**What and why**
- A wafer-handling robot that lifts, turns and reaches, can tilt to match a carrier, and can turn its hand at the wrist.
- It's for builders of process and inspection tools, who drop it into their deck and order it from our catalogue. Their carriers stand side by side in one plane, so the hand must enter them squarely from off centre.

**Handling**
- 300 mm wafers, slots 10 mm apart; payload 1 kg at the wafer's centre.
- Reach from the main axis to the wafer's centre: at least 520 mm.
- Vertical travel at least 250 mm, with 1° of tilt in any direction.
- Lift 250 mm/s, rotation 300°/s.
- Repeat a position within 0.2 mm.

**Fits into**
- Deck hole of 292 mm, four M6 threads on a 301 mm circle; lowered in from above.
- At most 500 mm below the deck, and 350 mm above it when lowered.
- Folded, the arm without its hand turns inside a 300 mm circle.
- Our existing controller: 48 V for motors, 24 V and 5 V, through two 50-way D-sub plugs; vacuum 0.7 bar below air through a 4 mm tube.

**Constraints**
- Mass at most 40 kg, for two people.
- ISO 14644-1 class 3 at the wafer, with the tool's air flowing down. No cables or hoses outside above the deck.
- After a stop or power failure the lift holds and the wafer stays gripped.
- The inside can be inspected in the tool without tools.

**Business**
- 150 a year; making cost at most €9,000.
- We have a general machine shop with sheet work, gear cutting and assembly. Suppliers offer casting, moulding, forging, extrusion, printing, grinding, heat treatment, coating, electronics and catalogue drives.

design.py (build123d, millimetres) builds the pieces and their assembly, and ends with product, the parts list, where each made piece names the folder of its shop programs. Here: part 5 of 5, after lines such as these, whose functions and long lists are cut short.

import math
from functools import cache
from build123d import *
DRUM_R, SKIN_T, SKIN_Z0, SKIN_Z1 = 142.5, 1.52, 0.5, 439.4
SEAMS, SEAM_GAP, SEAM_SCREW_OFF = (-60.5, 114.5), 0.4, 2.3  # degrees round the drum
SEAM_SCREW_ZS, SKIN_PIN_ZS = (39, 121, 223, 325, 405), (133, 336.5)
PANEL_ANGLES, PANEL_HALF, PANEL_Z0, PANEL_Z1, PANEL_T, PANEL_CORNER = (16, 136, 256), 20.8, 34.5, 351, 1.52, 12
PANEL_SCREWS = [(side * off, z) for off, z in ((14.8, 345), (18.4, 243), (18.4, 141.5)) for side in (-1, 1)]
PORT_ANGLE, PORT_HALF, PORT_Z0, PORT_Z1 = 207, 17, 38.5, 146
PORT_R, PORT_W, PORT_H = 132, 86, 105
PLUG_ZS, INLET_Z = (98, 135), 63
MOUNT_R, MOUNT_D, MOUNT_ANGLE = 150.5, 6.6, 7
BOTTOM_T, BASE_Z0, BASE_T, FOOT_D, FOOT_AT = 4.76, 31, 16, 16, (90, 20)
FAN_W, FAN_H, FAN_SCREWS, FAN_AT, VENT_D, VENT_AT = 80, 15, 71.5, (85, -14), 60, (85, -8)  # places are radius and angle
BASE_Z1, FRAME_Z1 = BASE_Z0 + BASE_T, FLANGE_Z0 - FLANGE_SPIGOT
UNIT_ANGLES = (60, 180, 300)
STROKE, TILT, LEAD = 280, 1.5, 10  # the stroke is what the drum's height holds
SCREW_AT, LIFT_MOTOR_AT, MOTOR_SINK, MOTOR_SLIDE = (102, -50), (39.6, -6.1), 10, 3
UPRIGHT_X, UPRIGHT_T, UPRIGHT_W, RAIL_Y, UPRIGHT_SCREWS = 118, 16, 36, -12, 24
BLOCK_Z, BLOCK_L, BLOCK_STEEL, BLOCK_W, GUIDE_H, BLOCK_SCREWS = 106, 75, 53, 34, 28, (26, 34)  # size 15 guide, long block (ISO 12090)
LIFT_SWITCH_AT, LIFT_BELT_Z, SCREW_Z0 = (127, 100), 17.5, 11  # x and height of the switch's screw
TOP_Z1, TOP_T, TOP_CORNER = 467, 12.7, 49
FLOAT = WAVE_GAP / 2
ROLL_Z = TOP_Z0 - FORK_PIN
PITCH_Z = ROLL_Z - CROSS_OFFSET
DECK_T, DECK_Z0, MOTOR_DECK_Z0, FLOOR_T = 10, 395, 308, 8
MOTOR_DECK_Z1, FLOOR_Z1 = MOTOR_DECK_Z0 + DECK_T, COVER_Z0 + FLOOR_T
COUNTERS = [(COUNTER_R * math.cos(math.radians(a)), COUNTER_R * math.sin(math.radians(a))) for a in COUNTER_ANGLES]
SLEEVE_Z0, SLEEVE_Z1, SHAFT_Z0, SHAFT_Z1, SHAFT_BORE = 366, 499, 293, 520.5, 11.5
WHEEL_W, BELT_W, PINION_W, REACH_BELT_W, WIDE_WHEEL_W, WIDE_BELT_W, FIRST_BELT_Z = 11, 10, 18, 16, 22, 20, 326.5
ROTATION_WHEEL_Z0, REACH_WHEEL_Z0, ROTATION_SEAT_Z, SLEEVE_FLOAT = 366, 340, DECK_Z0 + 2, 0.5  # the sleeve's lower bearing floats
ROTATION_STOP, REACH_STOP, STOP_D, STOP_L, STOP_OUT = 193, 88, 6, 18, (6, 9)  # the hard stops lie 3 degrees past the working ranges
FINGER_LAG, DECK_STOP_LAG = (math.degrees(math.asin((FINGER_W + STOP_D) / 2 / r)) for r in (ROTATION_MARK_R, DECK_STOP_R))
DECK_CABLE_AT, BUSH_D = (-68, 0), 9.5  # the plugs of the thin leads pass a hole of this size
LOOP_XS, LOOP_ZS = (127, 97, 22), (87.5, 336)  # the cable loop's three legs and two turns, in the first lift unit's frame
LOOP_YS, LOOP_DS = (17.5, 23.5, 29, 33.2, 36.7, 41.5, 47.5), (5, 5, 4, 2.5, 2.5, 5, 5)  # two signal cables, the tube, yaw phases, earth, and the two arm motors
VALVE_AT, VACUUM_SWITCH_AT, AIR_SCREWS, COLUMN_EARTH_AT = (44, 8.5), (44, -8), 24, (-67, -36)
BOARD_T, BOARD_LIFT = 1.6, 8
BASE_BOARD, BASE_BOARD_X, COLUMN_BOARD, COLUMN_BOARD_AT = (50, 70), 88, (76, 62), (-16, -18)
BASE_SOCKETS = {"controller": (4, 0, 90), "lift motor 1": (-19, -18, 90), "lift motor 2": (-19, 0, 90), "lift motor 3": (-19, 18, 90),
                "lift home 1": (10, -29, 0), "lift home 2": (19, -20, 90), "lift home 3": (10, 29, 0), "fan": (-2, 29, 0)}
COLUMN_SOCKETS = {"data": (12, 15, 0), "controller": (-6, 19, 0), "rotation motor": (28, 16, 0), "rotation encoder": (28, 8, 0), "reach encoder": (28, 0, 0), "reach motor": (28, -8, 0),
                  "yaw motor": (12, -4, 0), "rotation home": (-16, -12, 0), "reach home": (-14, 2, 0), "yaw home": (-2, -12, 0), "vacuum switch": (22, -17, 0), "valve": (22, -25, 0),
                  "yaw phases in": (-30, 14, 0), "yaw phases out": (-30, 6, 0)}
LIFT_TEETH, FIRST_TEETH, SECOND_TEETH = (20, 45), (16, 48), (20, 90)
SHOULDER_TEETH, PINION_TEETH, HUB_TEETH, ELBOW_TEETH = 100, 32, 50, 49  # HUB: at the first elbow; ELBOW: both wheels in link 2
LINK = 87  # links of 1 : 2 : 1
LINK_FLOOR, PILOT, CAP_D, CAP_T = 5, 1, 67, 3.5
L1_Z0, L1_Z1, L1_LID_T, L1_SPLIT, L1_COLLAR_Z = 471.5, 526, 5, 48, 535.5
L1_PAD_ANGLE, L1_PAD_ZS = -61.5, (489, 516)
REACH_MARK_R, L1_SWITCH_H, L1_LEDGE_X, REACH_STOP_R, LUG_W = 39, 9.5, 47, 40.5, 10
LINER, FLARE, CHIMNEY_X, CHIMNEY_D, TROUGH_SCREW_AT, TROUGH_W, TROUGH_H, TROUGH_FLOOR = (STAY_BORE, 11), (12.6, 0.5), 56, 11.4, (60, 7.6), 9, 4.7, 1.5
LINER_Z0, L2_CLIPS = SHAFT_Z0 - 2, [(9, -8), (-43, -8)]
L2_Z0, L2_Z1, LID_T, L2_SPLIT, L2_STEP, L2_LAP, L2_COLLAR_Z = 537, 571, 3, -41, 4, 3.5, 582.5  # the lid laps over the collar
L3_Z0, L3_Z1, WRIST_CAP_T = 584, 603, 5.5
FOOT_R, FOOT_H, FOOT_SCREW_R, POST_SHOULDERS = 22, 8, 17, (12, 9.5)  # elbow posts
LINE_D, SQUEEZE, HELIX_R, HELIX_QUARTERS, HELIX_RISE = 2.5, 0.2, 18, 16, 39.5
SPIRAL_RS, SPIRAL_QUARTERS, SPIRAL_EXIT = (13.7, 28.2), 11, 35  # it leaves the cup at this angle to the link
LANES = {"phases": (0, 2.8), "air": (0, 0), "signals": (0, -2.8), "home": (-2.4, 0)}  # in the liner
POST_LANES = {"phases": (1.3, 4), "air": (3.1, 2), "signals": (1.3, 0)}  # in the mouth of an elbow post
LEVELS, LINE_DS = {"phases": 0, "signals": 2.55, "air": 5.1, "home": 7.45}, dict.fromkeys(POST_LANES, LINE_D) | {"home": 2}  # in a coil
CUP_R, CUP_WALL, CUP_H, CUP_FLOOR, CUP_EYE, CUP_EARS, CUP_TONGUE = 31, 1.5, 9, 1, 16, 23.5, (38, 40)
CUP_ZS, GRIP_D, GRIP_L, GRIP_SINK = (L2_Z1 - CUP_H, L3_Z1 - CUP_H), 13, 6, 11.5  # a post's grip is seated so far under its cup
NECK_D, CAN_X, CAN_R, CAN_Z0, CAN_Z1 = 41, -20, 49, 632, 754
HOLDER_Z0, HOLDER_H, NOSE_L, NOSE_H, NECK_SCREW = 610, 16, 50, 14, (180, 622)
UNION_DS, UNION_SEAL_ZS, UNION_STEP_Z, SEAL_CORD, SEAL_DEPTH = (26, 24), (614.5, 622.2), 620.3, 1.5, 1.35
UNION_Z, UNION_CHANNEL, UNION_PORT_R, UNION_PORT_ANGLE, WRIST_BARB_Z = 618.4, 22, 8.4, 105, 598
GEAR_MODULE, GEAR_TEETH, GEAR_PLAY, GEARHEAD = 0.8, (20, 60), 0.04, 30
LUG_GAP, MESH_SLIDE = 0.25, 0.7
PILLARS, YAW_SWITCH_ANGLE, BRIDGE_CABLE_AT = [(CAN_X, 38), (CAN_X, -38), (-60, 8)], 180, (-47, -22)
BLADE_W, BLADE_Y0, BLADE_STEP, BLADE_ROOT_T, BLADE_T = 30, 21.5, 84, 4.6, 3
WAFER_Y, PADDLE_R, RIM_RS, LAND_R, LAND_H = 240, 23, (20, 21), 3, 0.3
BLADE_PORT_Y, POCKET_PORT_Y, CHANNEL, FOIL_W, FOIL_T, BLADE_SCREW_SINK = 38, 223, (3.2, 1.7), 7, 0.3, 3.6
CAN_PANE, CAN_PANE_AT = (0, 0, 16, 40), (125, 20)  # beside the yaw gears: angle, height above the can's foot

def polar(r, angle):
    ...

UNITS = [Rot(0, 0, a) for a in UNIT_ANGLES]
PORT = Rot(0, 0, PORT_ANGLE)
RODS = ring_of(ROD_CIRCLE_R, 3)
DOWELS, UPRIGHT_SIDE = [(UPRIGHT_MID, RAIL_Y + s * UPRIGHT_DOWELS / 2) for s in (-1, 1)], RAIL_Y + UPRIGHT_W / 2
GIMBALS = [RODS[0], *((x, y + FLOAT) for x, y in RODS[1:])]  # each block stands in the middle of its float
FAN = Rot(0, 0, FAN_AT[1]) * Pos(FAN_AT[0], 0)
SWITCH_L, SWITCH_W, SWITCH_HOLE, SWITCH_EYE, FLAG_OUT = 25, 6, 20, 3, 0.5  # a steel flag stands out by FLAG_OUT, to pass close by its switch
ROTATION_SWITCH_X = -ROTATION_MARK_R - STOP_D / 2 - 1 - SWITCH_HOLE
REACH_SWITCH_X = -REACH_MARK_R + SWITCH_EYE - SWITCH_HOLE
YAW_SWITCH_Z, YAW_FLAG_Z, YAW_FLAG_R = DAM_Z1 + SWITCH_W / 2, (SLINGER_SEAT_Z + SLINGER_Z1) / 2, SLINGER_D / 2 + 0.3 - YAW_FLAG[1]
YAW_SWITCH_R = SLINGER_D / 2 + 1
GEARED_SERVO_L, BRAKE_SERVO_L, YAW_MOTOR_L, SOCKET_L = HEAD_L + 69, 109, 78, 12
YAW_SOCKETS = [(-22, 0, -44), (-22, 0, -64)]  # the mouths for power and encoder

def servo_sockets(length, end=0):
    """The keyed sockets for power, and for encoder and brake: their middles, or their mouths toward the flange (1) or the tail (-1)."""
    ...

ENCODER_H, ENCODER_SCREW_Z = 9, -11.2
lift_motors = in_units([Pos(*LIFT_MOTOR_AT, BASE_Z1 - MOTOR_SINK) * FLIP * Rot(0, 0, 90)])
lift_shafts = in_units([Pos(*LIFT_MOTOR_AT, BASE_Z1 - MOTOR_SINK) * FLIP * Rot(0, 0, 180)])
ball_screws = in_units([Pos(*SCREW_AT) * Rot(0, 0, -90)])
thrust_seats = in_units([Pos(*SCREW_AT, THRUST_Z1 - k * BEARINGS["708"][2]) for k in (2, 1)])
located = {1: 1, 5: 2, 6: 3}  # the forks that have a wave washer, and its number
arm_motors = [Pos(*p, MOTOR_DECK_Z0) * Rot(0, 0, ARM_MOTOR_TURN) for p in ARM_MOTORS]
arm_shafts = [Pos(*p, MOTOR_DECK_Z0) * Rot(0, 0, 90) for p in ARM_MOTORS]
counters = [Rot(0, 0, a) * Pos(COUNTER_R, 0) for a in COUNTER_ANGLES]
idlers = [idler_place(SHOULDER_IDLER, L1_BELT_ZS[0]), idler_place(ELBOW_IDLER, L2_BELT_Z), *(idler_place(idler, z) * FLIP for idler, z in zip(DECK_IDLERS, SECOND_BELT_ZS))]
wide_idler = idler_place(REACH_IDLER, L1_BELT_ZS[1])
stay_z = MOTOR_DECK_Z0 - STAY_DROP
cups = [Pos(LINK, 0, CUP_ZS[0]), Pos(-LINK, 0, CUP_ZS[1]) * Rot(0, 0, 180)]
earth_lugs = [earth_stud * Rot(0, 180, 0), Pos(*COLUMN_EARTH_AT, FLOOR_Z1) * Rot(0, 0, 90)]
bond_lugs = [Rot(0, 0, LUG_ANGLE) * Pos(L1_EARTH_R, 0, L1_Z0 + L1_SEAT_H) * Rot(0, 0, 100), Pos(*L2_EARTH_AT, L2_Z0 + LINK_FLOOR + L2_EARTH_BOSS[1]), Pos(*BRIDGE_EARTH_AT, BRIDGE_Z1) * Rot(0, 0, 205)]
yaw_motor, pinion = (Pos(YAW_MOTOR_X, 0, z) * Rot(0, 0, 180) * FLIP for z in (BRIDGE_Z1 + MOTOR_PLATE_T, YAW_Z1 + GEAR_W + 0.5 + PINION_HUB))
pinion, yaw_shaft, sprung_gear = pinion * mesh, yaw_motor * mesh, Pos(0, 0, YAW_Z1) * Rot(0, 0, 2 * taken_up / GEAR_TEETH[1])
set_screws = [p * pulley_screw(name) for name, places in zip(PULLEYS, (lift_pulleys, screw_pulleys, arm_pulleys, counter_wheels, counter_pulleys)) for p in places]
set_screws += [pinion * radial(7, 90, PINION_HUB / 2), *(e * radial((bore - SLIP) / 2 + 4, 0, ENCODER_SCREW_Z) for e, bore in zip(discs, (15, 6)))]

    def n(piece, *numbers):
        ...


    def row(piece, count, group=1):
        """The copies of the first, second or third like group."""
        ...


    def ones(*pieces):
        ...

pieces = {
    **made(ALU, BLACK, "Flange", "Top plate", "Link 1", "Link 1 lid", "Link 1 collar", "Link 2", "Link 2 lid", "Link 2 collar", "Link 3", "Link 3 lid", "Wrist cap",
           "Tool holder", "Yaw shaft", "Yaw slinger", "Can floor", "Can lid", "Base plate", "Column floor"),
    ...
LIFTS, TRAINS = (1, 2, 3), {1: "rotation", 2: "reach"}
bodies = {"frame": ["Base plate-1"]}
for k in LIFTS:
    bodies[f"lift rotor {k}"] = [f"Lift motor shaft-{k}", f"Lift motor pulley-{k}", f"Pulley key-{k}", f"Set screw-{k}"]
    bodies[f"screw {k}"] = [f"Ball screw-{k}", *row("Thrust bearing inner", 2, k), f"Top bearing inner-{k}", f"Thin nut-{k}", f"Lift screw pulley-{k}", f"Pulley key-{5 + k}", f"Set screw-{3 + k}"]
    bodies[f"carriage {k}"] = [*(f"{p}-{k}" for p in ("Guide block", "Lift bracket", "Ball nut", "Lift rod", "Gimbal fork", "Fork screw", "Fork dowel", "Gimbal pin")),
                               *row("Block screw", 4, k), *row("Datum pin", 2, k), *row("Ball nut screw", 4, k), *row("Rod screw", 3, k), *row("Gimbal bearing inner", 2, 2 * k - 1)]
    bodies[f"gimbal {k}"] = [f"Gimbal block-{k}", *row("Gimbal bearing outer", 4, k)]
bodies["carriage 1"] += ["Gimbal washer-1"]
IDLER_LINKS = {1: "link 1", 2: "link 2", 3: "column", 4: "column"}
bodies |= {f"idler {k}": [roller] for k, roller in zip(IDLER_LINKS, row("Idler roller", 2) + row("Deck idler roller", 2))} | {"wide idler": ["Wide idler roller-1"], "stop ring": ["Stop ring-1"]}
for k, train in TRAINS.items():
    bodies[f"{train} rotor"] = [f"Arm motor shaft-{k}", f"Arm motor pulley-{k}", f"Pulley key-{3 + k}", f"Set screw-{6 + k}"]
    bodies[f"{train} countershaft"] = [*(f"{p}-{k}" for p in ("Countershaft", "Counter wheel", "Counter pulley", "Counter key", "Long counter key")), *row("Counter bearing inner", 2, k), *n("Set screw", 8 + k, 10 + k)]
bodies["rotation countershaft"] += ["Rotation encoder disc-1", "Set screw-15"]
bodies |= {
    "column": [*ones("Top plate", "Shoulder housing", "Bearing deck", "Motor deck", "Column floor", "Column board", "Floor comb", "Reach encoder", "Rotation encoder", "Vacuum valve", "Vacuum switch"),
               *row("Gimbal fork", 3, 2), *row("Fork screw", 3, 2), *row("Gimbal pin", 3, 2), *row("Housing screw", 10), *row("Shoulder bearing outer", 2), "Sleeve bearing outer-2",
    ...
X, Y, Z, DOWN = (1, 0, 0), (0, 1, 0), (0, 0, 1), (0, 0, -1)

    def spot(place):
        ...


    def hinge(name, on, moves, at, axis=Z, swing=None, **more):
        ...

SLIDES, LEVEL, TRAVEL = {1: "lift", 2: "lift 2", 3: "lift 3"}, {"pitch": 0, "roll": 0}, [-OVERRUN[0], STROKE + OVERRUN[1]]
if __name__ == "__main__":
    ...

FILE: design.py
    joints = [
        *({"name": SLIDES[k], "type": "slide", "on": "frame", "moves": f"carriage {k}", "at": spot(UNITS[k - 1] * Pos(UPRIGHT_X - 9.5, RAIL_Y, BLOCK_Z)), "axis": Z, "range": TRAVEL,
           **({"after": LEVEL} if k == 1 else {})} for k in LIFTS),
        hinge("pitch", "carriage 1", "gimbal 1", (*RODS[0], PITCH_Z), Y, TILT, after={"lift": 20, "roll": 0}),
        hinge("roll", "gimbal 1", "column", (*RODS[0], ROLL_Z), X, TILT, after={"lift": 20, "pitch": 0}),
        *(hinge(f"gimbal {k}", f"carriage {k}", f"gimbal {k}", (*GIMBALS[k - 1], PITCH_Z), Y, FLOAT) | {"type": "turn-slide"} for k in (2, 3)),
        hinge("rotation", "column", "sleeve", (0, 0, DECK_Z0 + 5), swing=ROTATION_STOP),
        hinge("stop ring", "sleeve", "stop ring", (0, 0, ROTATION_WHEEL_Z0 + WIDE_WHEEL_W), swing=round(180 - FINGER_LAG, 2)),
        hinge("reach", "sleeve", "link 1", (0, 0, TOP_Z1), swing=REACH_STOP),
        hinge("elbow 1", "link 1", "link 2", (LINK, 0, L1_Z1), swing=2 * REACH_STOP),
        hinge("elbow 2", "link 2", "link 3", (-LINK, 0, L2_Z1), swing=2 * REACH_STOP),
        hinge("yaw", "link 3", "hand", (0, 0, CAN_Z0), swing=180),
        *(hinge(f"screw {k}", "frame", f"screw {k}", spot(thrust_seats[2 * k - 1])) for k in LIFTS),
        *(hinge(f"lift rotor {k}", "frame", f"lift rotor {k}", spot(lift_motors[k - 1])) for k in LIFTS),
        hinge("reach shaft", "sleeve", "reach shaft", (0, 0, SLEEVE_Z1 - 2.5)),
        *(hinge(f"{train} countershaft", "column", f"{train} countershaft", (*COUNTERS[k - 1], DECK_Z0)) for k, train in TRAINS.items()),
        *(hinge(f"{train} rotor", "column", f"{train} rotor", spot(arm_motors[k - 1])) for k, train in TRAINS.items()),  # the heads' output shafts
        *(hinge(f"idler {k}", link, f"idler {k}", spot(idlers[k - 1])) for k, link in IDLER_LINKS.items()), hinge("wide idler", "link 1", "wide idler", spot(wide_idler)),
        hinge("yaw rotor", "link 3", "yaw rotor", spot(yaw_motor)),  # the actuator's output shaft
    ]

    def belted(follows, drive, ratio, wheels, band):
        return {"follows": follows, "drive": drive, "ratio": ratio, "between": wheels, "belt": band}

    LIFT_RATIO, FIRST_RATIO, SECOND_RATIO = (large / small for small, large in (LIFT_TEETH, FIRST_TEETH, SECOND_TEETH))

    couples = [
        *({"follows": f"screw {k}", "drive": SLIDES[k], "ratio": -360 / LEAD, "between": [f"Ball screw-{k}", f"Ball nut-{k}"], "unit": True} for k in LIFTS),
        *(belted(f"lift rotor {k}", f"screw {k}", LIFT_RATIO, [f"Lift motor pulley-{k}", f"Lift screw pulley-{k}"], f"Lift belt-{k}") for k in LIFTS),
        belted("rotation countershaft", "rotation", SECOND_RATIO, ["Counter pulley-1", "Rotation wheel-1"], "Second belt-1"),
        # Each link carries its belt round a wheel that stands still, so the next link turns the other way
        belted("elbow 1", "reach", -SHOULDER_TEETH / HUB_TEETH, ["Elbow hub 1-1", "Shoulder wheel-1"], "Shoulder belt-1"),
        belted("elbow 2", "elbow 1", -1, ["Elbow hub 2-1", "Post wheel-1"], "Elbow belt-1"),
        belted("reach shaft", "elbow 1", HUB_TEETH / PINION_TEETH - HUB_TEETH / SHOULDER_TEETH, ["Reach shaft-1", "Elbow hub 1-1"], "Reach belt-1"),
        belted("reach countershaft", "reach shaft", SECOND_RATIO, ["Counter pulley-2", "Reach wheel-1"], "Second belt-2"),
        *(belted(f"{train} rotor", f"{train} countershaft", FIRST_RATIO, [f"Arm motor pulley-{k}", f"Counter wheel-{k}"], f"First belt-{k}") for k, train in TRAINS.items()),
        {"follows": "yaw rotor", "drive": "yaw", "ratio": -GEAR_TEETH[1] / GEAR_TEETH[0], "between": ["Yaw pinion-1", "Yaw gear-1"]},
    ]

    def pressed(piece, numbers, seat):
        return [[copy, seat, "press"] for copy in n(piece, *numbers)]

    def pin_pair(k):
        return [f"Frame dowel-{k}", f"Frame diamond pin-{k}"]

    joins = [
        *([pin, seat, "press"] for k in LIFTS for i, seat in ((k, "Base plate-1"), (k + 3, f"Upright-{k}")) for pin in pin_pair(i)),
        *(j for k in LIFTS for j in (*pressed("Datum pin", (2 * k - 1, 2 * k), f"Lift bracket-{k}"), *pressed("Top bearing inner", [k], f"Ball screw-{k}"))),
        *([f"{pin}-{k}", f"Gimbal fork-{k}", "press"] for k in range(1, 7) for pin in ("Gimbal pin", "Fork dowel")),
        *(j for k in LIFTS for j in pressed("Gimbal bearing outer", range(4 * k - 3, 4 * k + 1), f"Gimbal block-{k}")),
        ["Lap strip-1", "Side skin-1", "weld"], ["Lap strip-2", "Port skin-1", "weld"],  # spot welds
        *pressed("Clinch nut", range(1, 7), "Side skin-1"), *pressed("Clinch nut", range(7, 19), "Port skin-1"),
        *pressed("Clinch nut", range(19, 23), "Lap strip-1"), *pressed("Clinch nut", range(23, 27), "Lap strip-2"),
        ["Dust cap-1", "Signal plug-1", "press"], ["Dust cap-2", "Power plug-1", "press"],
        *pressed("Counter bearing inner", (1, 2), "Countershaft-1"), *pressed("Counter bearing inner", (3, 4), "Countershaft-2"),
        *pressed("Shoulder bearing outer", (1, 2), "Shoulder housing-1"), *pressed("Shoulder bearing inner", (1, 2), "Shoulder spindle-1"),
        *(j for k in (1, 2) for j in (*pressed("Elbow bearing outer", (2 * k - 1, 2 * k), f"Elbow hub {k}-1"), *pressed("Elbow bearing inner", (2 * k - 1, 2 * k), f"Elbow post {k}-1"))),
        *pressed("Shaft bearing inner", (1, 2), "Reach shaft-1"), *pressed("Shaft bearing inner", (3, 4), "Wrist post-1"),
        *pressed("Shaft bearing outer", (1, 2), "Rotation sleeve-1"), *pressed("Shaft bearing outer", (3, 4), "Yaw shaft-1"),
        ["Cable bush-1", "Motor deck-1", "press"], ["Cable bush-2", "Wrist bridge-1", "press"],
        ["Home flag-1", "Shoulder wheel-1", "press"], ["Yaw flag-1", "Yaw shaft-1", "press"],
        ["Stop pin-1", "Rotation wheel-1", "press"], ["Stop pin-2", "Shoulder wheel-1", "press"], *pressed("Deck stop", (1, 2), "Bearing deck-1"),
        ["Stay bush-1", "Harness stay-1", "press"], ["Stay bush-2", "Shaft liner-1", "press"], ["Shaft liner-1", "Cable trough-1", "press"],
        *([f"Post grip-{k}", f"Elbow post {k}-1", "press"] for k in (1, 2)),
        ["Cable clip-1", "Link 2-1", "glue"], ["Cable clip-2", "Link 2-1", "glue"],
        *([f"Counter bearing outer-{k}", "Bearing deck-1", "glue"] for k in (1, 3)),  # the countershafts stay hanging when the motor deck comes off
        ["Channel foil-1", "Blade-1", "glue"],
        *([f"Column pane-{2 * k - i}", f"Column cover-{k}", "glue"] for k in LIFTS for i in (1, 0)),
        *([f"Link {k} pane-1", f"Link {k} lid-1", "glue"] for k in (1, 2, 3)), ["Wrist pane-1", "Wrist can-1", "glue"],
    ]

    def put(names, way=Z, travel=60):
        return {"put": [names] if isinstance(names, str) else list(names), "from": [round(v, 5) for v in way], "travel": travel}

    def outward(angle):
        return (*polar(1, angle), 0)

    def both(piece, k):
        return [f"{piece} inner-{k}", f"{piece} outer-{k}"]

    def wound(*bands):
        """An endless belt is laid slack over its wheels, then tensioned."""
        return [{"put": [band], "in_place": "wound"} for band in bands]

    def group(name, way, travel, first, *steps):
        return [{"group": name, "steps": [{"put": [first] if isinstance(first, str) else first}, *steps]}, put("@" + name, way, travel)]

    def set_screw(k):
        return put(f"Set screw-{k}", (set_screws[k - 1] * Pos(0, 0, 1)).position - set_screws[k - 1].position, 10)

    def keyed(key, shaft):
        return put(key, (shaft * Pos(1, 0)).position - shaft.position, 6)

    def washer(fork, way, travel):
        return [put(f"Gimbal washer-{located[fork]}", way, travel)] if fork in located else []

    def elbow(k, travel):
        """The hub and its bearings are pressed onto the post while its foot stands on the anvil; then the two go into their link as one."""
        hub = group(f"elbow hub {k}", Z, travel, f"Elbow hub {k}-1", put(both("Elbow bearing", 2 * k - 1), DOWN, 15), put(f"Elbow spacer {k}-1", Z, travel), put(both("Elbow bearing", 2 * k), Z, 15))
        return group(f"elbow {k}", Z, travel, f"Elbow post {k}-1", *hub)

    def bond(k, travel):
        return put(f"Bond lug-{k}", Z, travel), put(f"Bond screw-{k}", Z, travel)

    port = outward(PORT_ANGLE)
    order = [
        {"put": ["Base plate-1"]}, put(row("Frame dowel", 3) + row("Frame diamond pin", 3), Z, 15), put(row("Buffer", 3), Z, 15),
        put(row("Board spacer", 4), Z, 15), put("Base board-1", Z, 20), put(row("Board screw", 4), Z, 20),
        put(row("Connector post", 2), Z, 15), put(row("Connector post screw", 4), DOWN, 35),
        *group("connectors", port, 60, "Connector plate-1", put(ones("Signal plug", "Power plug"), outward(PORT_ANGLE + 180), 20), put(row("Jack post", 4), port, 15),
               put("Vacuum inlet-1", port, 25), put("Thin nut-4", outward(PORT_ANGLE + 180), 20),
               put("Earth lug-1", outward(PORT_ANGLE + 180), 10), put("Earth stud-1", outward(PORT_ANGLE + 180), 20), put("Earth nut-1", port, 15), put("Earth nut-2", port, 15)),
        put(row("Plate screw", 4), port, 15),
    ]
    # Each rail is pushed against its rib, and each bracket's pins against its block, while their screws are tightened
    for k, a in zip(LIFTS, UNIT_ANGLES):
        out, inward = outward(a), outward(a + 180)
        order += [
            put(both("Thrust bearing", 2 * k - 1), Z, 25), put(both("Thrust bearing", 2 * k), Z, 25), put(f"Bearing retainer-{k}", Z, 20), put(row("Retainer screw", 3, k), Z, 20),
            *group(f"guide {k}", Z, 30, f"Upright-{k}", put([f"Guide rail-{k}", f"Guide block-{k}"], inward, 30), put(row("Rail screw", 6, k), out, 25),
                   *group(f"bracket {k}", inward, 70, f"Lift bracket-{k}", put(row("Datum pin", 2, k), inward, 25)), put(row("Block screw", 4, k), inward, 30),
                   put(f"Home switch-{k}", outward(a + 90), 15), put(f"Switch screw-{k}", outward(a + 90), 15), put(pin_pair(k + 3), Z, 15)),
            put(row("Upright screw", 2, k), DOWN, 35), put([f"Ball screw-{k}", f"Ball nut-{k}"], Z, 440), put(f"Thin nut-{k}", DOWN, 30),
            put(both("Top bearing", k), Z, 15), keyed(f"Pulley key-{5 + k}", ball_screws[k - 1]), put(f"Lift screw pulley-{k}", DOWN, 30), set_screw(3 + k),
            put([f"Lift motor-{k}", f"Lift motor shaft-{k}"], Z, 60), put(row("Motor washer", 2, k), DOWN, 10), put(row("Lift motor screw", 2, k), DOWN, 25),
            keyed(f"Pulley key-{k}", lift_shafts[k - 1]), put(f"Lift motor pulley-{k}", DOWN, 30), set_screw(k), *wound(f"Lift belt-{k}"),
        ]
    order += [
        put(row("Cable comb", 2), outward(UNIT_ANGLES[0] + 90), 15), put(row("Comb screw", 2), outward(UNIT_ANGLES[0] + 90), 50),
        *group("flange", Z, 30, "Flange-1", put(row("Top buffer", 3), DOWN, 15)), put(row("Flange screw", 6), Z, 30),
        # A nut is tightened once its screw runs in both bearings, and its carriage has been run up and down
        *({"put": row("Ball nut screw", 4, k), "path": [[0, 0, 25], [*(round(v, 2) for v in polar(130, a - 90)), 0]]} for k, a in zip(LIFTS, UNIT_ANGLES)),
    ]
    rods = [step for k in LIFTS for step in (
        *group(f"fork {k + 3}", DOWN, 20, f"Gimbal fork-{k + 3}", put(f"Fork dowel-{k + 3}", Z, 12)), put(f"Fork screw-{k + 3}", DOWN, 45),
        *group(f"gimbal block {k}", DOWN, 30, f"Gimbal block-{k}", *(put(both("Gimbal bearing", 4 * k - 3 + i), outward(a), 12) for i, a in enumerate((90, 270, 0, 180)))),
        *washer(k + 3, DOWN, 30), put(f"Gimbal pin-{k + 3}", X if k == 1 else (-1, 0, 0), 40),
        *group(f"rod {k}", DOWN, 30, f"Lift rod-{k}", *group(f"fork {k}", Z, 20, f"Gimbal fork-{k}", put(f"Fork dowel-{k}", DOWN, 12)), put(f"Fork screw-{k}", Z, 45)),
        *washer(k, X, 20), put(f"Gimbal pin-{k}", Y if k < 3 else (0, -1, 0), 40))]

    trains = [step for k in TRAINS for step in group(
        f"countershaft {k}", DOWN, 100, f"Countershaft-{k}", keyed(f"Counter key-{k}", counters[k - 1]), keyed(f"Long counter key-{k}", counters[k - 1]),
        put(f"Counter wheel-{k}", DOWN, 55), set_screw(8 + k), put(f"Counter pulley-{k}", Z, 65), set_screw(10 + k),
        put(both("Counter bearing", 2 * k - 1), Z, 15), put(both("Counter bearing", 2 * k), DOWN, 30))]
    column = [
        put(both("Shoulder bearing", 1), Z, 20), put("Shoulder spindle-1", Z, 70), put("Spindle spacer-1", DOWN, 50), put(both("Shoulder bearing", 2), DOWN, 30),
        put("Spindle ring-1", DOWN, 20), put(row("Ring screw", 4), DOWN, 20), put(both("Sleeve bearing", 1), Z, 20), put("Rotation sleeve-1", DOWN, 140),
        *group("bearing deck", DOWN, 50, "Bearing deck-1", put(both("Sleeve bearing", 2), Z, 20), put(row("Deck stop", 2), DOWN, 15), put(row("Deck post", 3), DOWN, 20), put(row("Post screw", 3), Z, 30),
               put("Rotation switch-1", DOWN, 15), put("Switch screw-4", DOWN, 15)),
        put(n("Housing screw", *range(7, 11)), DOWN, 25), {"put": ["Sleeve key-1"], "path": [[2.7, 0, 0], [0, 0, -85]]},
        *group("rotation wheel", DOWN, 85, "Rotation wheel-1", put("Stop pin-1", Z, 25), put("Stop ring-1", Z, 15), put("Retaining ring-1", Z, 10)), put("Sleeve nut-1", DOWN, 25),
        put(both("Shaft bearing", 1), Z, 15), put("Shaft spacer-1", DOWN, 135), put(both("Shaft bearing", 2), DOWN, 15), put("Reach shaft-1", Z, 235),
        put("Wheel key-1", X, 10), put("Reach wheel-1", DOWN, 80), put("Shaft nut-1", DOWN, 60),
        put(ones("Short idler spacer", "Long idler spacer"), DOWN, 60), *(put([f"Deck idler bush-{k}", f"Deck idler roller-{k}"], DOWN, 60) for k in TRAINS), put(ones("Idler screw", "Long idler screw"), Z, 65),
        *trains, *wound("Second belt-1", "Second belt-2"),
        *group("motor deck", DOWN, 60, "Motor deck-1", put("Cable bush-1", Z, 12), put(row("Floor post", 3), DOWN, 15), put(row("Floor post screw", 3), Z, 25), put(row("Arm motor nut", 4), Z, 10)),
        put(row("Post screw", 3, 2), DOWN, 30),
        # Each first belt hangs round its countershaft before the motor deck goes on; its step is its laying on the motor's pulley
        *(step for k in TRAINS for step in (
            *group(f"arm motor {k}", DOWN, 40, [f"Arm motor-{k}", f"Arm motor shaft-{k}"], keyed(f"Pulley key-{3 + k}", arm_shafts[k - 1]), put(f"Arm motor pulley-{k}", Z, 25), set_screw(6 + k)),
            *wound(f"First belt-{k}"), put(row("Arm motor screw", 2, k), DOWN, 25))),
        {"put": ones("Reach encoder", "Reach encoder disc"), "path": [[0, 0, -25], [-12, 0, 0], [0, 0, -70]]}, put(ones("Rotation encoder", "Rotation encoder disc"), DOWN, 25), put(row("Encoder screw", 4), DOWN, 15),
        set_screw(14), set_screw(15),
        put("Stay spacer-1", DOWN, 15), *group("stay", DOWN, 15, "Harness stay-1", put("Stay bush-1", Z, 10)), put("Stay screw-1", DOWN, 15),
        *group("top plate", Z, 410, "Top plate-1", *rods), put(row("Housing screw", 6), Z, 25),
        *group("column floor", DOWN, 100, "Column floor-1", put(row("Board spacer", 4, 2), Z, 15), put("Column board-1", Z, 20), put(row("Board screw", 4, 2), Z, 20),
               put(ones("Vacuum valve", "Vacuum switch"), Z, 20), put(row("Valve screw", 2) + row("Vacuum switch screw", 2), Z, 40),
               put("Floor comb-1", Z, 15), put(row("Floor comb screw", 2), Z, 25), put("Earth lug-2", Z, 10), put("Earth screw-1", Z, 15)), put(row("Floor post screw", 3, 2), DOWN, 25),
    ]
    arm = [
        *group("link 1", Z, 60, "Link 1-1", *elbow(1, 85), put("Elbow cap-1", DOWN, 15), put(row("Cap screw", 4), DOWN, 25), put("Foot screw-1", Y, 25), put("Foot screw-2", (0, -1, 0), 25),
               put("Home switch-4", Z, 55), put("Switch screw-5", Z, 55), *bond(1, 50)),
        put(row("Spindle screw", 6), Z, 65), {"put": ["Sleeve key-2"], "path": [[2.7, 0, 0], [0, 0, 60]]},
        put("Idler bracket 1-1", Z, 60), put(row("Pad screw", 2), outward(L1_PAD_ANGLE), 25),
        *group("shoulder wheel", Z, 60, "Shoulder wheel-1", put(["Home flag-1", "Stop pin-2"], DOWN, 25)), put("Sleeve nut-2", Z, 40),
        put(ones("Idler bush", "Idler roller"), Z, 45), put("Shoulder idler screw-1", Z, 55), put(ones("Wide idler bush", "Wide idler roller"), Z, 45), put("Reach idler screw-1", Z, 60),
        *wound("Shoulder belt-1", "Reach belt-1"), put("Cable trough-1", Z, 15), put("Trough screw-1", Z, 20), put("Shaft liner-1", Z, 240), put("Stay bush-2", DOWN, 12),
        *group("lid 1", Z, 20, "Link 1 lid-1", put("Link 1 pane-1", Z, 10)), put("Link 1 collar-1", Z, 45), put(row("Lid screw", 6), Z, 20),
        *group("link 2", Z, 40, "Link 2-1", *elbow(2, 50), put("Elbow cap-2", DOWN, 15), put(row("Cap screw", 4, 2), DOWN, 25), put("Idler bracket 2-1", Z, 40),
               put(n("Side screw", 3, 4, 5, 6), Y, 20), put(["Idler bush-2", "Idler roller-2"], Z, 30), put("Elbow idler screw-1", Z, 35), put(row("Cable clip", 2), Z, 35), *bond(2, 30)),
        put(row("Hub screw", 6), Z, 45), {"put": ["Wheel key-2"], "path": [[2.7, 0, 0], [0, 0, 35]]}, put("Post wheel-1", Z, 40), put("Elbow nut-1", Z, 20),
        put("Elbow nut-2", Z, 15), *wound("Elbow belt-1"), put("Post grip-1", Z, 25), put("Coil cup-1", Z, 15),
        put("Link 2 collar-1", Z, 30), *group("lid 2", Z, 20, "Link 2 lid-1", put("Link 2 pane-1", Z, 10)), put("Side screw-1", Y, 20), put("Side screw-2", (0, -1, 0), 20), put(row("Collar screw", 2) + row("Thin lid screw", 2), Z, 20),
        *group("link 3", Z, 20, "Link 3-1", *group("wrist post", Z, 25, "Wrist post-1", put("Air plug-1", DOWN, 10), put("Barb-1", outward(UNION_PORT_ANGLE), 15)), put(row("Wrist post screw", 4), DOWN, 20)),
        put(row("Hub screw", 6, 2), Z, 30), put("Post grip-2", Z, 25), put("Coil cup-2", Z, 15),
        put("Wrist cap-1", Z, 80), *group("lid 3", Z, 20, "Link 3 lid-1", put("Link 3 pane-1", Z, 10)), put(n("Lid screw", 7, 8, 9) + n("Thin lid screw", 3, 4, 5, 6), Z, 20),
        put("Rotary seal-1", Z, 65), put("Upper rotary seal-1", Z, 60),
        *group("blade", Z, 70, "Tool holder-1", put("Air plug-2", Y, 10), put("Neck screw-1", outward(NECK_SCREW[0]), 10), put("Blade seal-1", DOWN, 10), put("Blade-1", DOWN, 15),
               put("Channel foil-1", DOWN, 10), put(row("Blade screw", 4), Z, 20)),
        *group("yaw shaft", Z, 55, "Yaw shaft-1", put(both("Shaft bearing", 3), DOWN, 15), put("Yaw spacer-1", Z, 25), put(both("Shaft bearing", 4), Z, 15)),
        *group("can floor", Z, 50, "Can floor-1", put("Tapped pillar-1", Z, 15), put("Can floor screw-1", DOWN, 20)),
        put("Yaw slinger-1", Z, 35), put("Yaw flag-1", outward(YAW_SWITCH_ANGLE), 10), put("Yaw switch-1", Z, 20), put("Switch screw-6", Z, 20),
        *group("split gear", Z, 30, "Yaw gear-1", put("Sprung gear-1", DOWN, 10), put(row("Gear spring", 4), DOWN, 10)),
        put(row("Yaw screw", 4), Z, 50), put("Wrist spacer-1", Z, 30), put("Bridge key-1", X, 10), put(row("Pillar", 2), Z, 25),
        *group("bridge", Z, 40, "Wrist bridge-1", put("Cable bush-2", Z, 12)), put("Shaft nut-2", Z, 15), put(row("Pillar screw", 2) + ["Short pillar screw-1"], Z, 40),
        put("Earth contact-1", Z, 20), put("Earth nut-3", Z, 15), *bond(3, 15),
        {"group": "yaw drive", "steps": [{"put": ["Yaw motor plate-1"]}, put(ones("Yaw motor", "Yaw motor shaft"), Z, 30), put(row("Yaw motor screw", 4), DOWN, 25),
                                         keyed("Pulley key-9", yaw_shaft), put("Yaw pinion-1", DOWN, 20), set_screw(13)]},
        {"put": ["@yaw drive"], "path": [[-MESH_SLIDE, 0, 0], [0, 0, 35]]},
        put(row("Motor plate screw", 2), Z, 90), *group("wrist can", Z, 130, "Wrist can-1", put("Wrist pane-1", outward(CAN_PANE_AT[0] + 180), 10)), put("Can lid-1", Z, 15),
        *(put(n("Can screw", k + 1, k + 5), outward(90 * k), 12) for k in range(4)),
    ]
    # The arm is built and wired on the column at the bench, and the covers go on last. The loop's cables are plugged in with the lift raised and one cover off
    covers = [*(step for k in LIFTS for step in group(f"cover {k}", outward(120 * k), 70, f"Column cover-{k}",
                                                      *(put(f"Column pane-{2 * k - 2 + i}", outward(120 * (k + i)), 10) for i in (1, 2)))),
              *(put(row("Cover screw", 2, k) + row("Cover screw", 2, k + 3), outward(a), 15) for k, a in zip(LIFTS, UNIT_ANGLES))]
    order += [*group("column", Z, 400, "Shoulder housing-1", *column, *arm, *covers), put(row("Rod screw", 9), DOWN, 110)]
    nut_angles = [a + off for a in PANEL_ANGLES for off, _ in PANEL_SCREWS] + [a - SEAM_SCREW_OFF for a in SEAMS for _ in SEAM_SCREW_ZS[1:]]
    for k, name, nuts, way in ((2, "Port skin", [*range(7, 19), *range(23, 27)], PORT_ANGLE), (1, "Side skin", [*range(1, 7), *range(19, 23)], SEAMS[0] + 90)):
        order += group(name.lower(), outward(way), 200, f"{name}-1", put(f"Lap strip-{k}", outward(SEAMS[k - 1] + 180), 20), *(put(f"Clinch nut-{i}", outward(nut_angles[i - 1] + 180), 10) for i in nuts))
    order += [put(row("Seam screw", 5, k), outward(SEAMS[k - 1] - SEAM_SCREW_OFF), 15) for k in (1, 2)]
    order += [put(f"Access panel-{k}", outward(a), 20) for k, a in zip(LIFTS, PANEL_ANGLES)]
    order += [put(f"Panel screw-{k}", outward(nut_angles[k - 1]), 20) for k in range(1, 19)]
    order += [put(row("Dust cap", 2), port, 20), put(row("Foot spacer", 3), DOWN, 35),
              *group("bottom", DOWN, 35, "Bottom plate-1", put("Fan-1", Z, 15), put(row("Fan screw", 4), DOWN, 20)), put(row("Bottom screw", 3), DOWN, 50)]

    # Supply rails, all from the controller's own cabinet:
    #   48 V motor phases, six servo amplifiers -> power plug (two contacts a phase) -> the sockets of three lift motors (3 A rated, 9 A for a second), rotation motor and reach motor,
    #        whose amplifiers are limited to 2.45 A and 1.45 A: that is the 12 and 15 N m of these axes, and 24 N on a centimetre of belt tooth at most, where the belts bear 32;
    #        yaw motor at 24 V, 1.5 A, through two sockets on the column board, where the arm's lead unplugs
    #   24 V for the brakes, 0.75 A, in a loop through two contacts of the safety relay -> signal plug -> base board (fuse F2; three brakes, which Q1 releases; diodes and a zener let them fall in fast)
    #   24 V, 0.4 A -> signal plug -> base board (fuse F1; fan; three lift home switches)
    #                              -> column board (fuse F1; Q1 drives the vacuum valve; vacuum switch; home switches of rotation, reach and yaw)
    #   5 V, 0.8 A  -> signal plug -> base board (three lift motor encoders) and column board (two motor encoders, two shaft encoders, yaw encoder), each with an RS-485 pair back
    #   Vacuum, 0.7 bar below air -> inlet -> check valve -> valve -> vacuum switch -> hollow shaft and posts -> rotary joint -> blade. The valve's coil lets go; without power the wafer stays held
    #   Earth -> power plug (two contacts and its shell) -> earth stud, which also takes the tool's bonding strap -> frame, by bare joint faces; -> 1.5 mm2 in the loop -> column floor.
    #        Each motor's cable has an earth core. Tails of the reach home cable's fourth core and of the yaw phases' earth core bond link 1, link 2 and the wrist bridge with link 3;
    #        the bridge's sprung contact -> yaw gear -> yaw screws -> tool holder -> blade, whose coat leaks the wafer's charge away. Anodising and coat are masked under every lug and joint
    # The stop button works the safety relay (stop category 1): the amplifiers brake all axes at their current limits, and after 0.4 s the relay cuts the 48 V and the brakes' 24 V together,
    # whatever the controller or Q1 do. Without power, the amplifiers' resting contacts close each motor over resistors that keep to the same limits, which brakes the arm.
    # The motors' encoders are absolute over the whole travel, so the drives know rotor angle and pose at switch-on, and no axis searches; the home switches serve to master a new motor or belt.
    # Those of rotation and reach lie past the last belts, and are checked against the encoders at each pass, so a jumped tooth stops the robot.
    def cable(d, finish, *runs):
        """Each run is a body, a place, and corners in that place. The corners are rounded to three diameters, or to a radius that follows their z."""
        bends = [(body, (place * Pos(*p[:3])).position, (*p, 3 * d)[3]) for body, place, *points in runs for p in points]
        ways = [(b[1] - a[1]).normalized() for a, b in zip(bends, bends[1:])]
        points = [(*bends[0][:2], ways[0])]
        for (body, corner, radius), came, goes in zip(bends[1:], ways, ways[1:]):
            back = radius * math.tan(math.radians(came.get_angle(goes)) / 2)
            for at, way in ((corner - came * back, came), (corner + goes * back, goes)):
                points += [(body, at, way)] * ((at - points[-1][1]).length > 0.5)
        return {"d": d, "finish": finish, "through": [[body, [round(v, 2) for v in at], [round(v, 3) for v in way]] for body, at, way in (*points, (*bends[-1][:2], ways[-1]))]}

    HERE, POWER, SIGNAL, SWITCH, AIR, EARTH = Pos(), "black rubber", "grey plastic", "dark grey plastic", "blue plastic", "#7fae2e plastic"
    PLUG_BACK, (SIGNAL_Z, POWER_Z), BEND = PORT_R - SKIN_T - 12, PLUG_ZS, 3 * LINE_D

    def from_plug(y, z, *points):
        return "frame", PORT, (PLUG_BACK, y, z), *points

    def on_base_board(socket, z):
        x, y, _ = BASE_SOCKETS[socket]
        return (BASE_BOARD_X + x, y, BASE_Z1 + BOARD_LIFT + BOARD_T + 1), (BASE_BOARD_X + x, y, z)

    def on_column_board(socket, z):
        x, y, _ = COLUMN_SOCKETS[socket]
        return (COLUMN_BOARD_AT[0] + x, COLUMN_BOARD_AT[1] + y, FLOOR_Z1 + BOARD_LIFT + BOARD_T + 1), (COLUMN_BOARD_AT[0] + x, COLUMN_BOARD_AT[1] + y, z)

    def round_base(r, z, *angles):
        return "frame", HERE, *((*polar(r, a), z) for a in angles)

    def to_lift_motor(k, socket, z):
        x, y, mouth = servo_sockets(BRAKE_SERVO_L, 1)[socket]
        return "frame", lift_motors[k - 1], (x, y, BASE_Z1 - MOTOR_SINK - z), (x, y, mouth)

    def to_arm_motor(k, socket, z):
        x, y, mouth = servo_sockets(GEARED_SERVO_L, -1)[socket]
        return "column", arm_motors[k - 1], (x, y, z - MOTOR_DECK_Z0), (x, y, mouth)

    def lift_switch(k, z):
        x, y = LIFT_SWITCH_AT[0] + 3.5, UPRIGHT_SIDE + SWITCH_W / 2
        return "frame", UNITS[k - 1], (x, y, LIFT_SWITCH_AT[1] - SWITCH_W / 2), (x, y, z)

    def lift_loop(lane, r, z, top):
        """Round the base, up through the combs, and in a hanging loop of 7.5 diameters' radius into the column's floor."""
        (still, falling, rising), y = LOOP_XS, LOOP_YS[lane]
        loop = (falling - rising) / 2
        return [round_base(r, z + 5, 178), round_base(r, z, 158, 139, 120),
                ("frame", UNITS[0], (84, y + 12, z), (still, y, z), (still, y, LOOP_ZS[1]), (falling, y, LOOP_ZS[1]), (falling, y, LOOP_ZS[0], loop)),
                ("column", UNITS[0], (rising, y, LOOP_ZS[0], loop), (rising, y, top))]

    def at_lug(body, place, size, lead):
        """From lead out of a ring terminal's barrel into it."""
        return body, place, (3 * size + lead, 0, size / 2), (3 * size, 0, size / 2)

    def away(run):
        return *run[:2], *run[:1:-1]

    def turned_by(angle, x, y):
        return tuple((Rot(0, 0, angle) * Pos(x, y)).position)[:2]

    def coil(radii, zs):
        """Quarter turns, anticlockwise from the -x side. Next to the innermost radius the bend is tight."""
        return [(*turned_by(180 + 90 * k, a, b), z, min(a, b) if min(a, b) > radii[0] else BEND) for k, (a, b, z) in enumerate(zip(radii, radii[1:], zs))]

    def up_shaft(line, z):
        """From z up through the stay, the helix and the liner, which turns with link 1."""
        (x, y), low, half = LANES[line], stay_z + 1 + BEND + LEVELS[line], HELIX_QUARTERS // 2
        turns = coil([2 * BEND, *[HELIX_R] * (HELIX_QUARTERS - 1), 2 * BEND], [low + HELIX_RISE * k / (HELIX_QUARTERS - 1) for k in range(HELIX_QUARTERS)])
        return [("column", HERE, (-x, -y, z), (-x, -y, low), (-2 * BEND, -y, low), *turns[:half]),
                ("link 1", HERE, *turns[half:], (-2 * BEND, y, low + HELIX_RISE), (x, y, low + HELIX_RISE), (x, y, TROUGH_LEVEL))]

    def round_elbow(line, k, foot):
        """From the window in the post's foot up through its grip, round the spiral and out through the cup's slot."""
        (x, y), (inner, outer), z = POST_LANES[line], SPIRAL_RS, CUP_FLOOR + LINE_D / 2 + 0.1 + LEVELS[line]
        turns, half = coil([inner + (outer - inner) * q / SPIRAL_QUARTERS for q in range(SPIRAL_QUARTERS + 1)], [z] * SPIRAL_QUARTERS), SPIRAL_QUARTERS // 2
        lane, foot = LANES[line][1], foot - CUP_ZS[k - 1]
        leave = (*turned_by(90, outer, outer * math.tan(math.radians(SPIRAL_EXIT / 2))), z, outer), (*turned_by(90 + SPIRAL_EXIT, outer, 31 + 0.4 * LEVELS[line]), z)
        return [(f"link {k}", cups[k - 1], (-FOOT_R - 1, lane, foot), (1.3, lane, foot), (x, y, -GRIP_SINK - 4), (x, y, z), (-inner, y, z), *turns[:half]),
                (f"link {k + 1}", cups[k - 1], *turns[half:], *leave)]

    def through_arm(line, z):
        """It ends in link 3. Each line has a plug that passes its way, and is threaded before the grips go in."""
        y, chimney, low, clipped = LANES[line][1], CHIMNEY_X + 0.8, L1_Z0 + LINK_FLOOR + 2, L2_Z0 + LINK_FLOOR + 2.4
        return [*up_shaft(line, z), ("link 1", HERE, (chimney, y, TROUGH_LEVEL), (chimney, y, low)), *round_elbow(line, 1, low),
                ("link 2", HERE, (L2_CLIPS[0][0] + 11, L2_CLIPS[0][1] - y, clipped), (L2_CLIPS[1][0] - 8, L2_CLIPS[1][1] - y, clipped)), *round_elbow(line, 2, clipped)]

    def up_wrist(y, x, end):
        z = L3_Z0 + LINK_FLOOR + 2
        return "link 3", HERE, (x, y, z), (0.9, y, z), (0.9, y, end.Z), (end.X, y, end.Z)

    TROUGH_LEVEL, CROSS_Z = L1_Z1 - LINE_D / 2 - 0.1, stay_z - 17
    yaw_power, yaw_signal = ((yaw_motor * Pos(*p)).position for p in YAW_SOCKETS)
    cables = [
        # Lift motors: phases, then encoder and brake
        cable(5, POWER, from_plug(-3, POWER_Z, (78, -3, POWER_Z), (72, -8, 77)), round_base(72, 77, 165, 130, 95), to_lift_motor(1, 0, 77)),
        cable(5, POWER, from_plug(4, POWER_Z, (72, 4, POWER_Z), (64, 6, 84)), to_lift_motor(2, 0, 84)),
        cable(5, POWER, from_plug(20, POWER_Z, (88, 20, POWER_Z), (84, 20, 76)), round_base(76, 76, 255, 283), to_lift_motor(3, 0, 76)),
        cable(4, SIGNAL, ("frame", PORT, *on_base_board("lift motor 1", 70.5)), round_base(71, 70.5, 172, 150, 122, 92), to_lift_motor(1, 1, 70.5)),
        cable(4, SIGNAL, ("frame", PORT, *on_base_board("lift motor 2", 70), (60, -26, 70)), to_lift_motor(2, 1, 70)),
        cable(4, SIGNAL, ("frame", PORT, *on_base_board("lift motor 3", 70.5)), round_base(70, 70.5, 260), to_lift_motor(3, 1, 70.5)),
        # Base board, lift home switches and fan
        cable(6, SIGNAL, from_plug(0, SIGNAL_Z, *on_base_board("controller", SIGNAL_Z)[::-1])),
        cable(2, SWITCH, lift_switch(1, 51), round_base(74, 51, 85, 115, 145, 172), ("frame", PORT, (98, -44, 51), (98, -44, 66), *on_base_board("lift home 1", 66)[::-1])),
        cable(2, SWITCH, lift_switch(2, 72), ("frame", PORT, (104, -42, 72), *on_base_board("lift home 2", 72)[::-1])),
        cable(2, SWITCH, lift_switch(3, 51), round_base(76, 51, 308, 280, 250), ("frame", PORT, (92, 46, 66), *on_base_board("lift home 3", 66)[::-1])),
        *(cable(1.2, colour, ("frame", FAN, (-FAN_W / 2 + 1, 5 + s, BOTTOM_T + FAN_H), (-FAN_W / 2 + 1, 5 + s, 27), (-14, 5 + s, 27), (-14, 5 + s, 54 + s)), round_base(72, 54 + s, 310, 280, 250),
                ("frame", PORT * Pos(s, 0), (80, 44, 66 + s), *on_base_board("fan", 66 + s)[::-1])) for s, colour in ((-0.7, "red plastic"), (0.7, "black plastic"))),
        # Through the loop to the column
        cable(5, SIGNAL, from_plug(-10, SIGNAL_Z, (103, -10, SIGNAL_Z), (103, -10, 65), (78, -12, 65)), *lift_loop(0, 79, 58, 190), ("column", HERE, *on_column_board("data", 190)[::-1])),
        cable(5, SIGNAL, from_plug(-17, SIGNAL_Z, (102, -17, SIGNAL_Z), (90, -19, 66)), *lift_loop(1, 85, 58, 190), ("column", HERE, *on_column_board("controller", 190)[::-1])),
        cable(4, AIR, ("frame", PORT, (PORT_R - 14, 0, INLET_Z), (106, 0, INLET_Z), (98, -5, 72), (82, -8, 72)), *lift_loop(2, 79, 64, 205), ("column", HERE, (10, 12, 205)), ("column", Pos(*VALVE_AT, FLOOR_Z1), (-4, 0, 42), (-4, 0, 29))),
        cable(2.5, POWER, from_plug(-24, POWER_Z, (108, -24, POWER_Z), (96, -25, 74)), *lift_loop(3, 85, 64, 195), ("column", HERE, *on_column_board("yaw phases in", 195)[::-1])),
        cable(5, POWER, from_plug(-10, POWER_Z, (86, -10, POWER_Z), (79, -12, 80)), *lift_loop(5, 79, 70, 212), to_arm_motor(1, 0, 212)),
        cable(5, POWER, from_plug(-17, POWER_Z, (92, -17, POWER_Z), (85, -18, 80)), *lift_loop(6, 85, 70, 218), ("column", HERE, (-20, -16, 218)), to_arm_motor(2, 0, 218)),
        # Earth: from the plug to the stud, on to the column, and the tails of the arm's earth cores
        cable(2.5, EARTH, from_plug(26, POWER_Z, (108, 26, POWER_Z), (108, 26, 84)), at_lug("frame", earth_lugs[0], 4, 9)),
        cable(2.5, EARTH, away(at_lug("frame", earth_lugs[0], 4, 9)), ("frame", PORT, (114, 10, 84), (114, -24, 80.5), (84, -30, 80.5)), *lift_loop(4, 82, 75.5, 203), ("column", HERE, (COLUMN_EARTH_AT[0], 0, 203)), at_lug("column", earth_lugs[1], 4, 14)),
        *(cable(1, EARTH, ("column", HERE, on_column_board(socket, 183)[1], (-60, -12, 183)), at_lug("column", earth_lugs[1], 4, 6)) for socket in ("yaw phases out", "reach home")),
        cable(1, EARTH, ("link 1", HERE, (REACH_SWITCH_X - 4, 2, L1_Z0 + L1_SWITCH_H + SWITCH_W), (REACH_SWITCH_X - 4, 2, 503), (*polar(63, 150), 503)), at_lug("link 1", bond_lugs[0], 3, 10)),
        cable(1, EARTH, ("link 2", HERE, (L2_CLIPS[0][0] + 8, L2_CLIPS[0][1] - LANES["phases"][1], L2_Z0 + LINK_FLOOR + 3.6), (L2_CLIPS[0][0] + 8, -7, 549.5)), at_lug("link 2", bond_lugs[1], 3, 7)),
        cable(1, EARTH, ("link 3", HERE, (yaw_power.X, 4, yaw_power.Z), (8, 4, yaw_power.Z), (12, -12, 684), (-4, -32, 680)), at_lug("link 3", bond_lugs[2], 3, 7)),
        # In the column
        cable(2.5, AIR, ("column", Pos(*VALVE_AT, FLOOR_Z1), (4, 0, 29), (4, 0, 37)), ("column", Pos(*VACUUM_SWITCH_AT, FLOOR_Z1), (4, 0, 37), (4, 0, 19))),
        cable(2, SWITCH, ("column", HERE, *on_column_board("valve", 196), (30, -30, 196)), ("column", Pos(*VALVE_AT, FLOOR_Z1), (-8, -5, 33), (-8, -5, 24))),
        cable(2, SWITCH, ("column", HERE, *on_column_board("vacuum switch", 185)), ("column", Pos(*VACUUM_SWITCH_AT, FLOOR_Z1), (-8, -4, 22), (-8, -4, 14))),
        *(cable(2.5, SIGNAL, ("column", HERE, *on_column_board(f"{train} motor", 190)), to_arm_motor(k, 1, 190)) for k, train in TRAINS.items()),
        *(cable(2.5, SIGNAL, ("column", HERE, *on_column_board(f"{train} encoder", z), (*riser, z), (*riser, 290), (*at, 290), (*at, MOTOR_DECK_Z0 - ENCODER_H)))
          for train, z, riser, at in (("rotation", 196, (30, 3), (6, 48)), ("reach", 200, (31, -1), (12, -14)))),

        cable(2, SWITCH, ("column", HERE, *on_column_board("rotation home", 200), (*DECK_CABLE_AT, 245), (*DECK_CABLE_AT, DECK_Z0 - 3), (ROTATION_SWITCH_X - SWITCH_L + SWITCH_HOLE + 1, 0, DECK_Z0 - 3))),
        # Into the arm. The signal line has the four cores of the yaw encoder and the three of the yaw switch, which part from it at both ends
        cable(2, SWITCH, ("column", HERE, *on_column_board("reach home", CROSS_Z), (18, -14, CROSS_Z), (18, 0, CROSS_Z)), *up_shaft("home", CROSS_Z),
              ("link 1", HERE, (REACH_SWITCH_X - 4, 0, TROUGH_LEVEL), (REACH_SWITCH_X - 4, 0, L1_Z0 + L1_SWITCH_H + SWITCH_W))),
        cable(LINE_D, SIGNAL, ("column", HERE, *on_column_board("yaw motor", 197), (-9, 3, 197)), *through_arm("signals", CROSS_Z), up_wrist(-2, -24, yaw_signal)),
        cable(2, SWITCH, ("column", HERE, *on_column_board("yaw home", 185), on_column_board("yaw motor", 185)[1])),
        cable(2, SWITCH, ("link 3", HERE, (yaw_signal.X, -4, yaw_signal.Z), (-2, -8, yaw_signal.Z), (-12, -24, 690), (*BRIDGE_CABLE_AT, 690), (*BRIDGE_CABLE_AT, YAW_SWITCH_Z), (2 - YAW_SWITCH_R - SWITCH_L, -SWITCH_W / 2, YAW_SWITCH_Z))),
        cable(LINE_D, POWER, ("column", HERE, *on_column_board("yaw phases out", CROSS_Z)), *through_arm("phases", CROSS_Z), up_wrist(2, -28, yaw_power)),
        cable(LINE_D, AIR, ("column", Pos(*VACUUM_SWITCH_AT, FLOOR_Z1), (-4, 0, 19), (-4, 0, CROSS_Z - 6 - FLOOR_Z1)), *through_arm("air", CROSS_Z - 6),
              ("link 3", HERE, *((*polar(r, UNION_PORT_ANGLE + lean), WRIST_BARB_Z) for r, lean in ((36, 22), (33, 0), (UNION_DS[0] / 2 + 6, 0))))),
    ]

    product = {
        "name": "Three-link wafer handling robot with tilting lift and wrist yaw",
        "yearly": 150,
        "pieces": pieces, "bodies": bodies, "joins": joins, "joints": joints, "couples": couples,
        "loops": [{"between": [f"gimbal {k}", "column"], "at": [*GIMBALS[k - 1], ROLL_Z], "axis": X} for k in (2, 3)],
        "stops": [*({"joint": SLIDES[k], "at": at, "between": [f"Lift bracket-{k}", f"{buffer}-{k}"]} for k in LIFTS for buffer, at in zip(("Buffer", "Top buffer"), TRAVEL)),
                  *({"joint": "rotation", "at": s * ROTATION_STOP, "between": ["Stop pin-1", "Stop ring-1"]} for s in (1, -1)),  # the ring's finger lies against a deck stop by then
                  *({"joint": "reach", "at": s * REACH_STOP, "between": ["Link 1-1", "Stop pin-2"]} for s in (1, -1))],
        "followers": [{"joint": "stop ring", "between": ["Stop ring-1", "Deck stop-1", "Deck stop-2"], "pushed": True}],
        # All three lift motors share in lift, pitch and roll, and their brakes hold all three; each axis is given one of them
        "drives": [
            {"joint": "lift", "by": ["Lift motor-1", "Lift motor shaft-1"], "rated": 300, "peak": 900, "speed": 300, "brake": True},
            {"joint": "pitch", "by": ["Lift motor-2", "Lift motor shaft-2"], "rated": 40, "peak": 110, "speed": 10, "brake": True, "with": "lift"},
            {"joint": "roll", "by": ["Lift motor-3", "Lift motor shaft-3"], "rated": 40, "peak": 110, "speed": 10, "brake": True, "with": "lift"},
            # Rotation 54 to 1, reach 114.75 to 1: the stretched arm is 13 times the rotor's inertia when empty, 29 times with 1 kg. Where both move, they share the reach motor's top speed
            {"joint": "rotation", "by": ["Arm motor-1", "Arm motor shaft-1"], "rated": 8, "peak": 12, "speed": 360},
            {"joint": "reach", "by": ["Arm motor-2", "Arm motor shaft-2"], "rated": 8, "peak": 15, "speed": 240, "with": "rotation"},
            {"joint": "yaw", "by": ["Yaw motor-1", "Yaw motor shaft-1"], "rated": 1.6, "peak": 3, "speed": 360},
        ],
        "tools": [{"on": "Blade-1", "at": [0, WAFER_Y, HOLDER_Z0 + BLADE_T], "payload_kg": 1}],
        "cables": cables, "order": order,
        "stands": False, "mounted": ["Flange-1"],
        "show": [
            {"move": {"lift": 150, "rotation": -90, **LEVEL}, "seconds": 1},
            {"move": {"reach": 80, "yaw": -80}, "seconds": 1},
            {"move": {"lift": 165, "pitch": 1.2, "roll": 0.8}, "seconds": 0.6},
            {"move": {"reach": 0, "yaw": 0, **LEVEL}, "seconds": 1},
            {"move": {"lift": 260, "rotation": 110, **LEVEL}, "seconds": 1.2},
            {"move": {"reach": 60, "yaw": -110}, "seconds": 1},
            {"move": {"lift": 245, **LEVEL}, "seconds": 0.4},
            {"move": {"reach": 0, "yaw": 0}, "seconds": 0.8},
        ],
        "spec": {"grams": 31000, "size": [None, None, CAN_Z1], "volts": 48, "mates": [["Flange-1", f"PCD {2 * MOUNT_R:g}"]],
                 "loads": [{"on": "Blade-1", "newtons": 10, "way": DOWN, "at": [0, WAFER_Y, HOLDER_Z0 + BLADE_T]}],
                 # The blade's pocket draws air toward the barb, at 0.7 bar below the air outside
                 "flows": [{"of": "air", "bar": 0.7, "in": [0, POCKET_PORT_Y, HOLDER_Z0 + 2], "out": [*polar(UNION_DS[0] / 2 + 1, UNION_PORT_ANGLE), WRIST_BARB_Z], "bore": 1.4}]},
    }
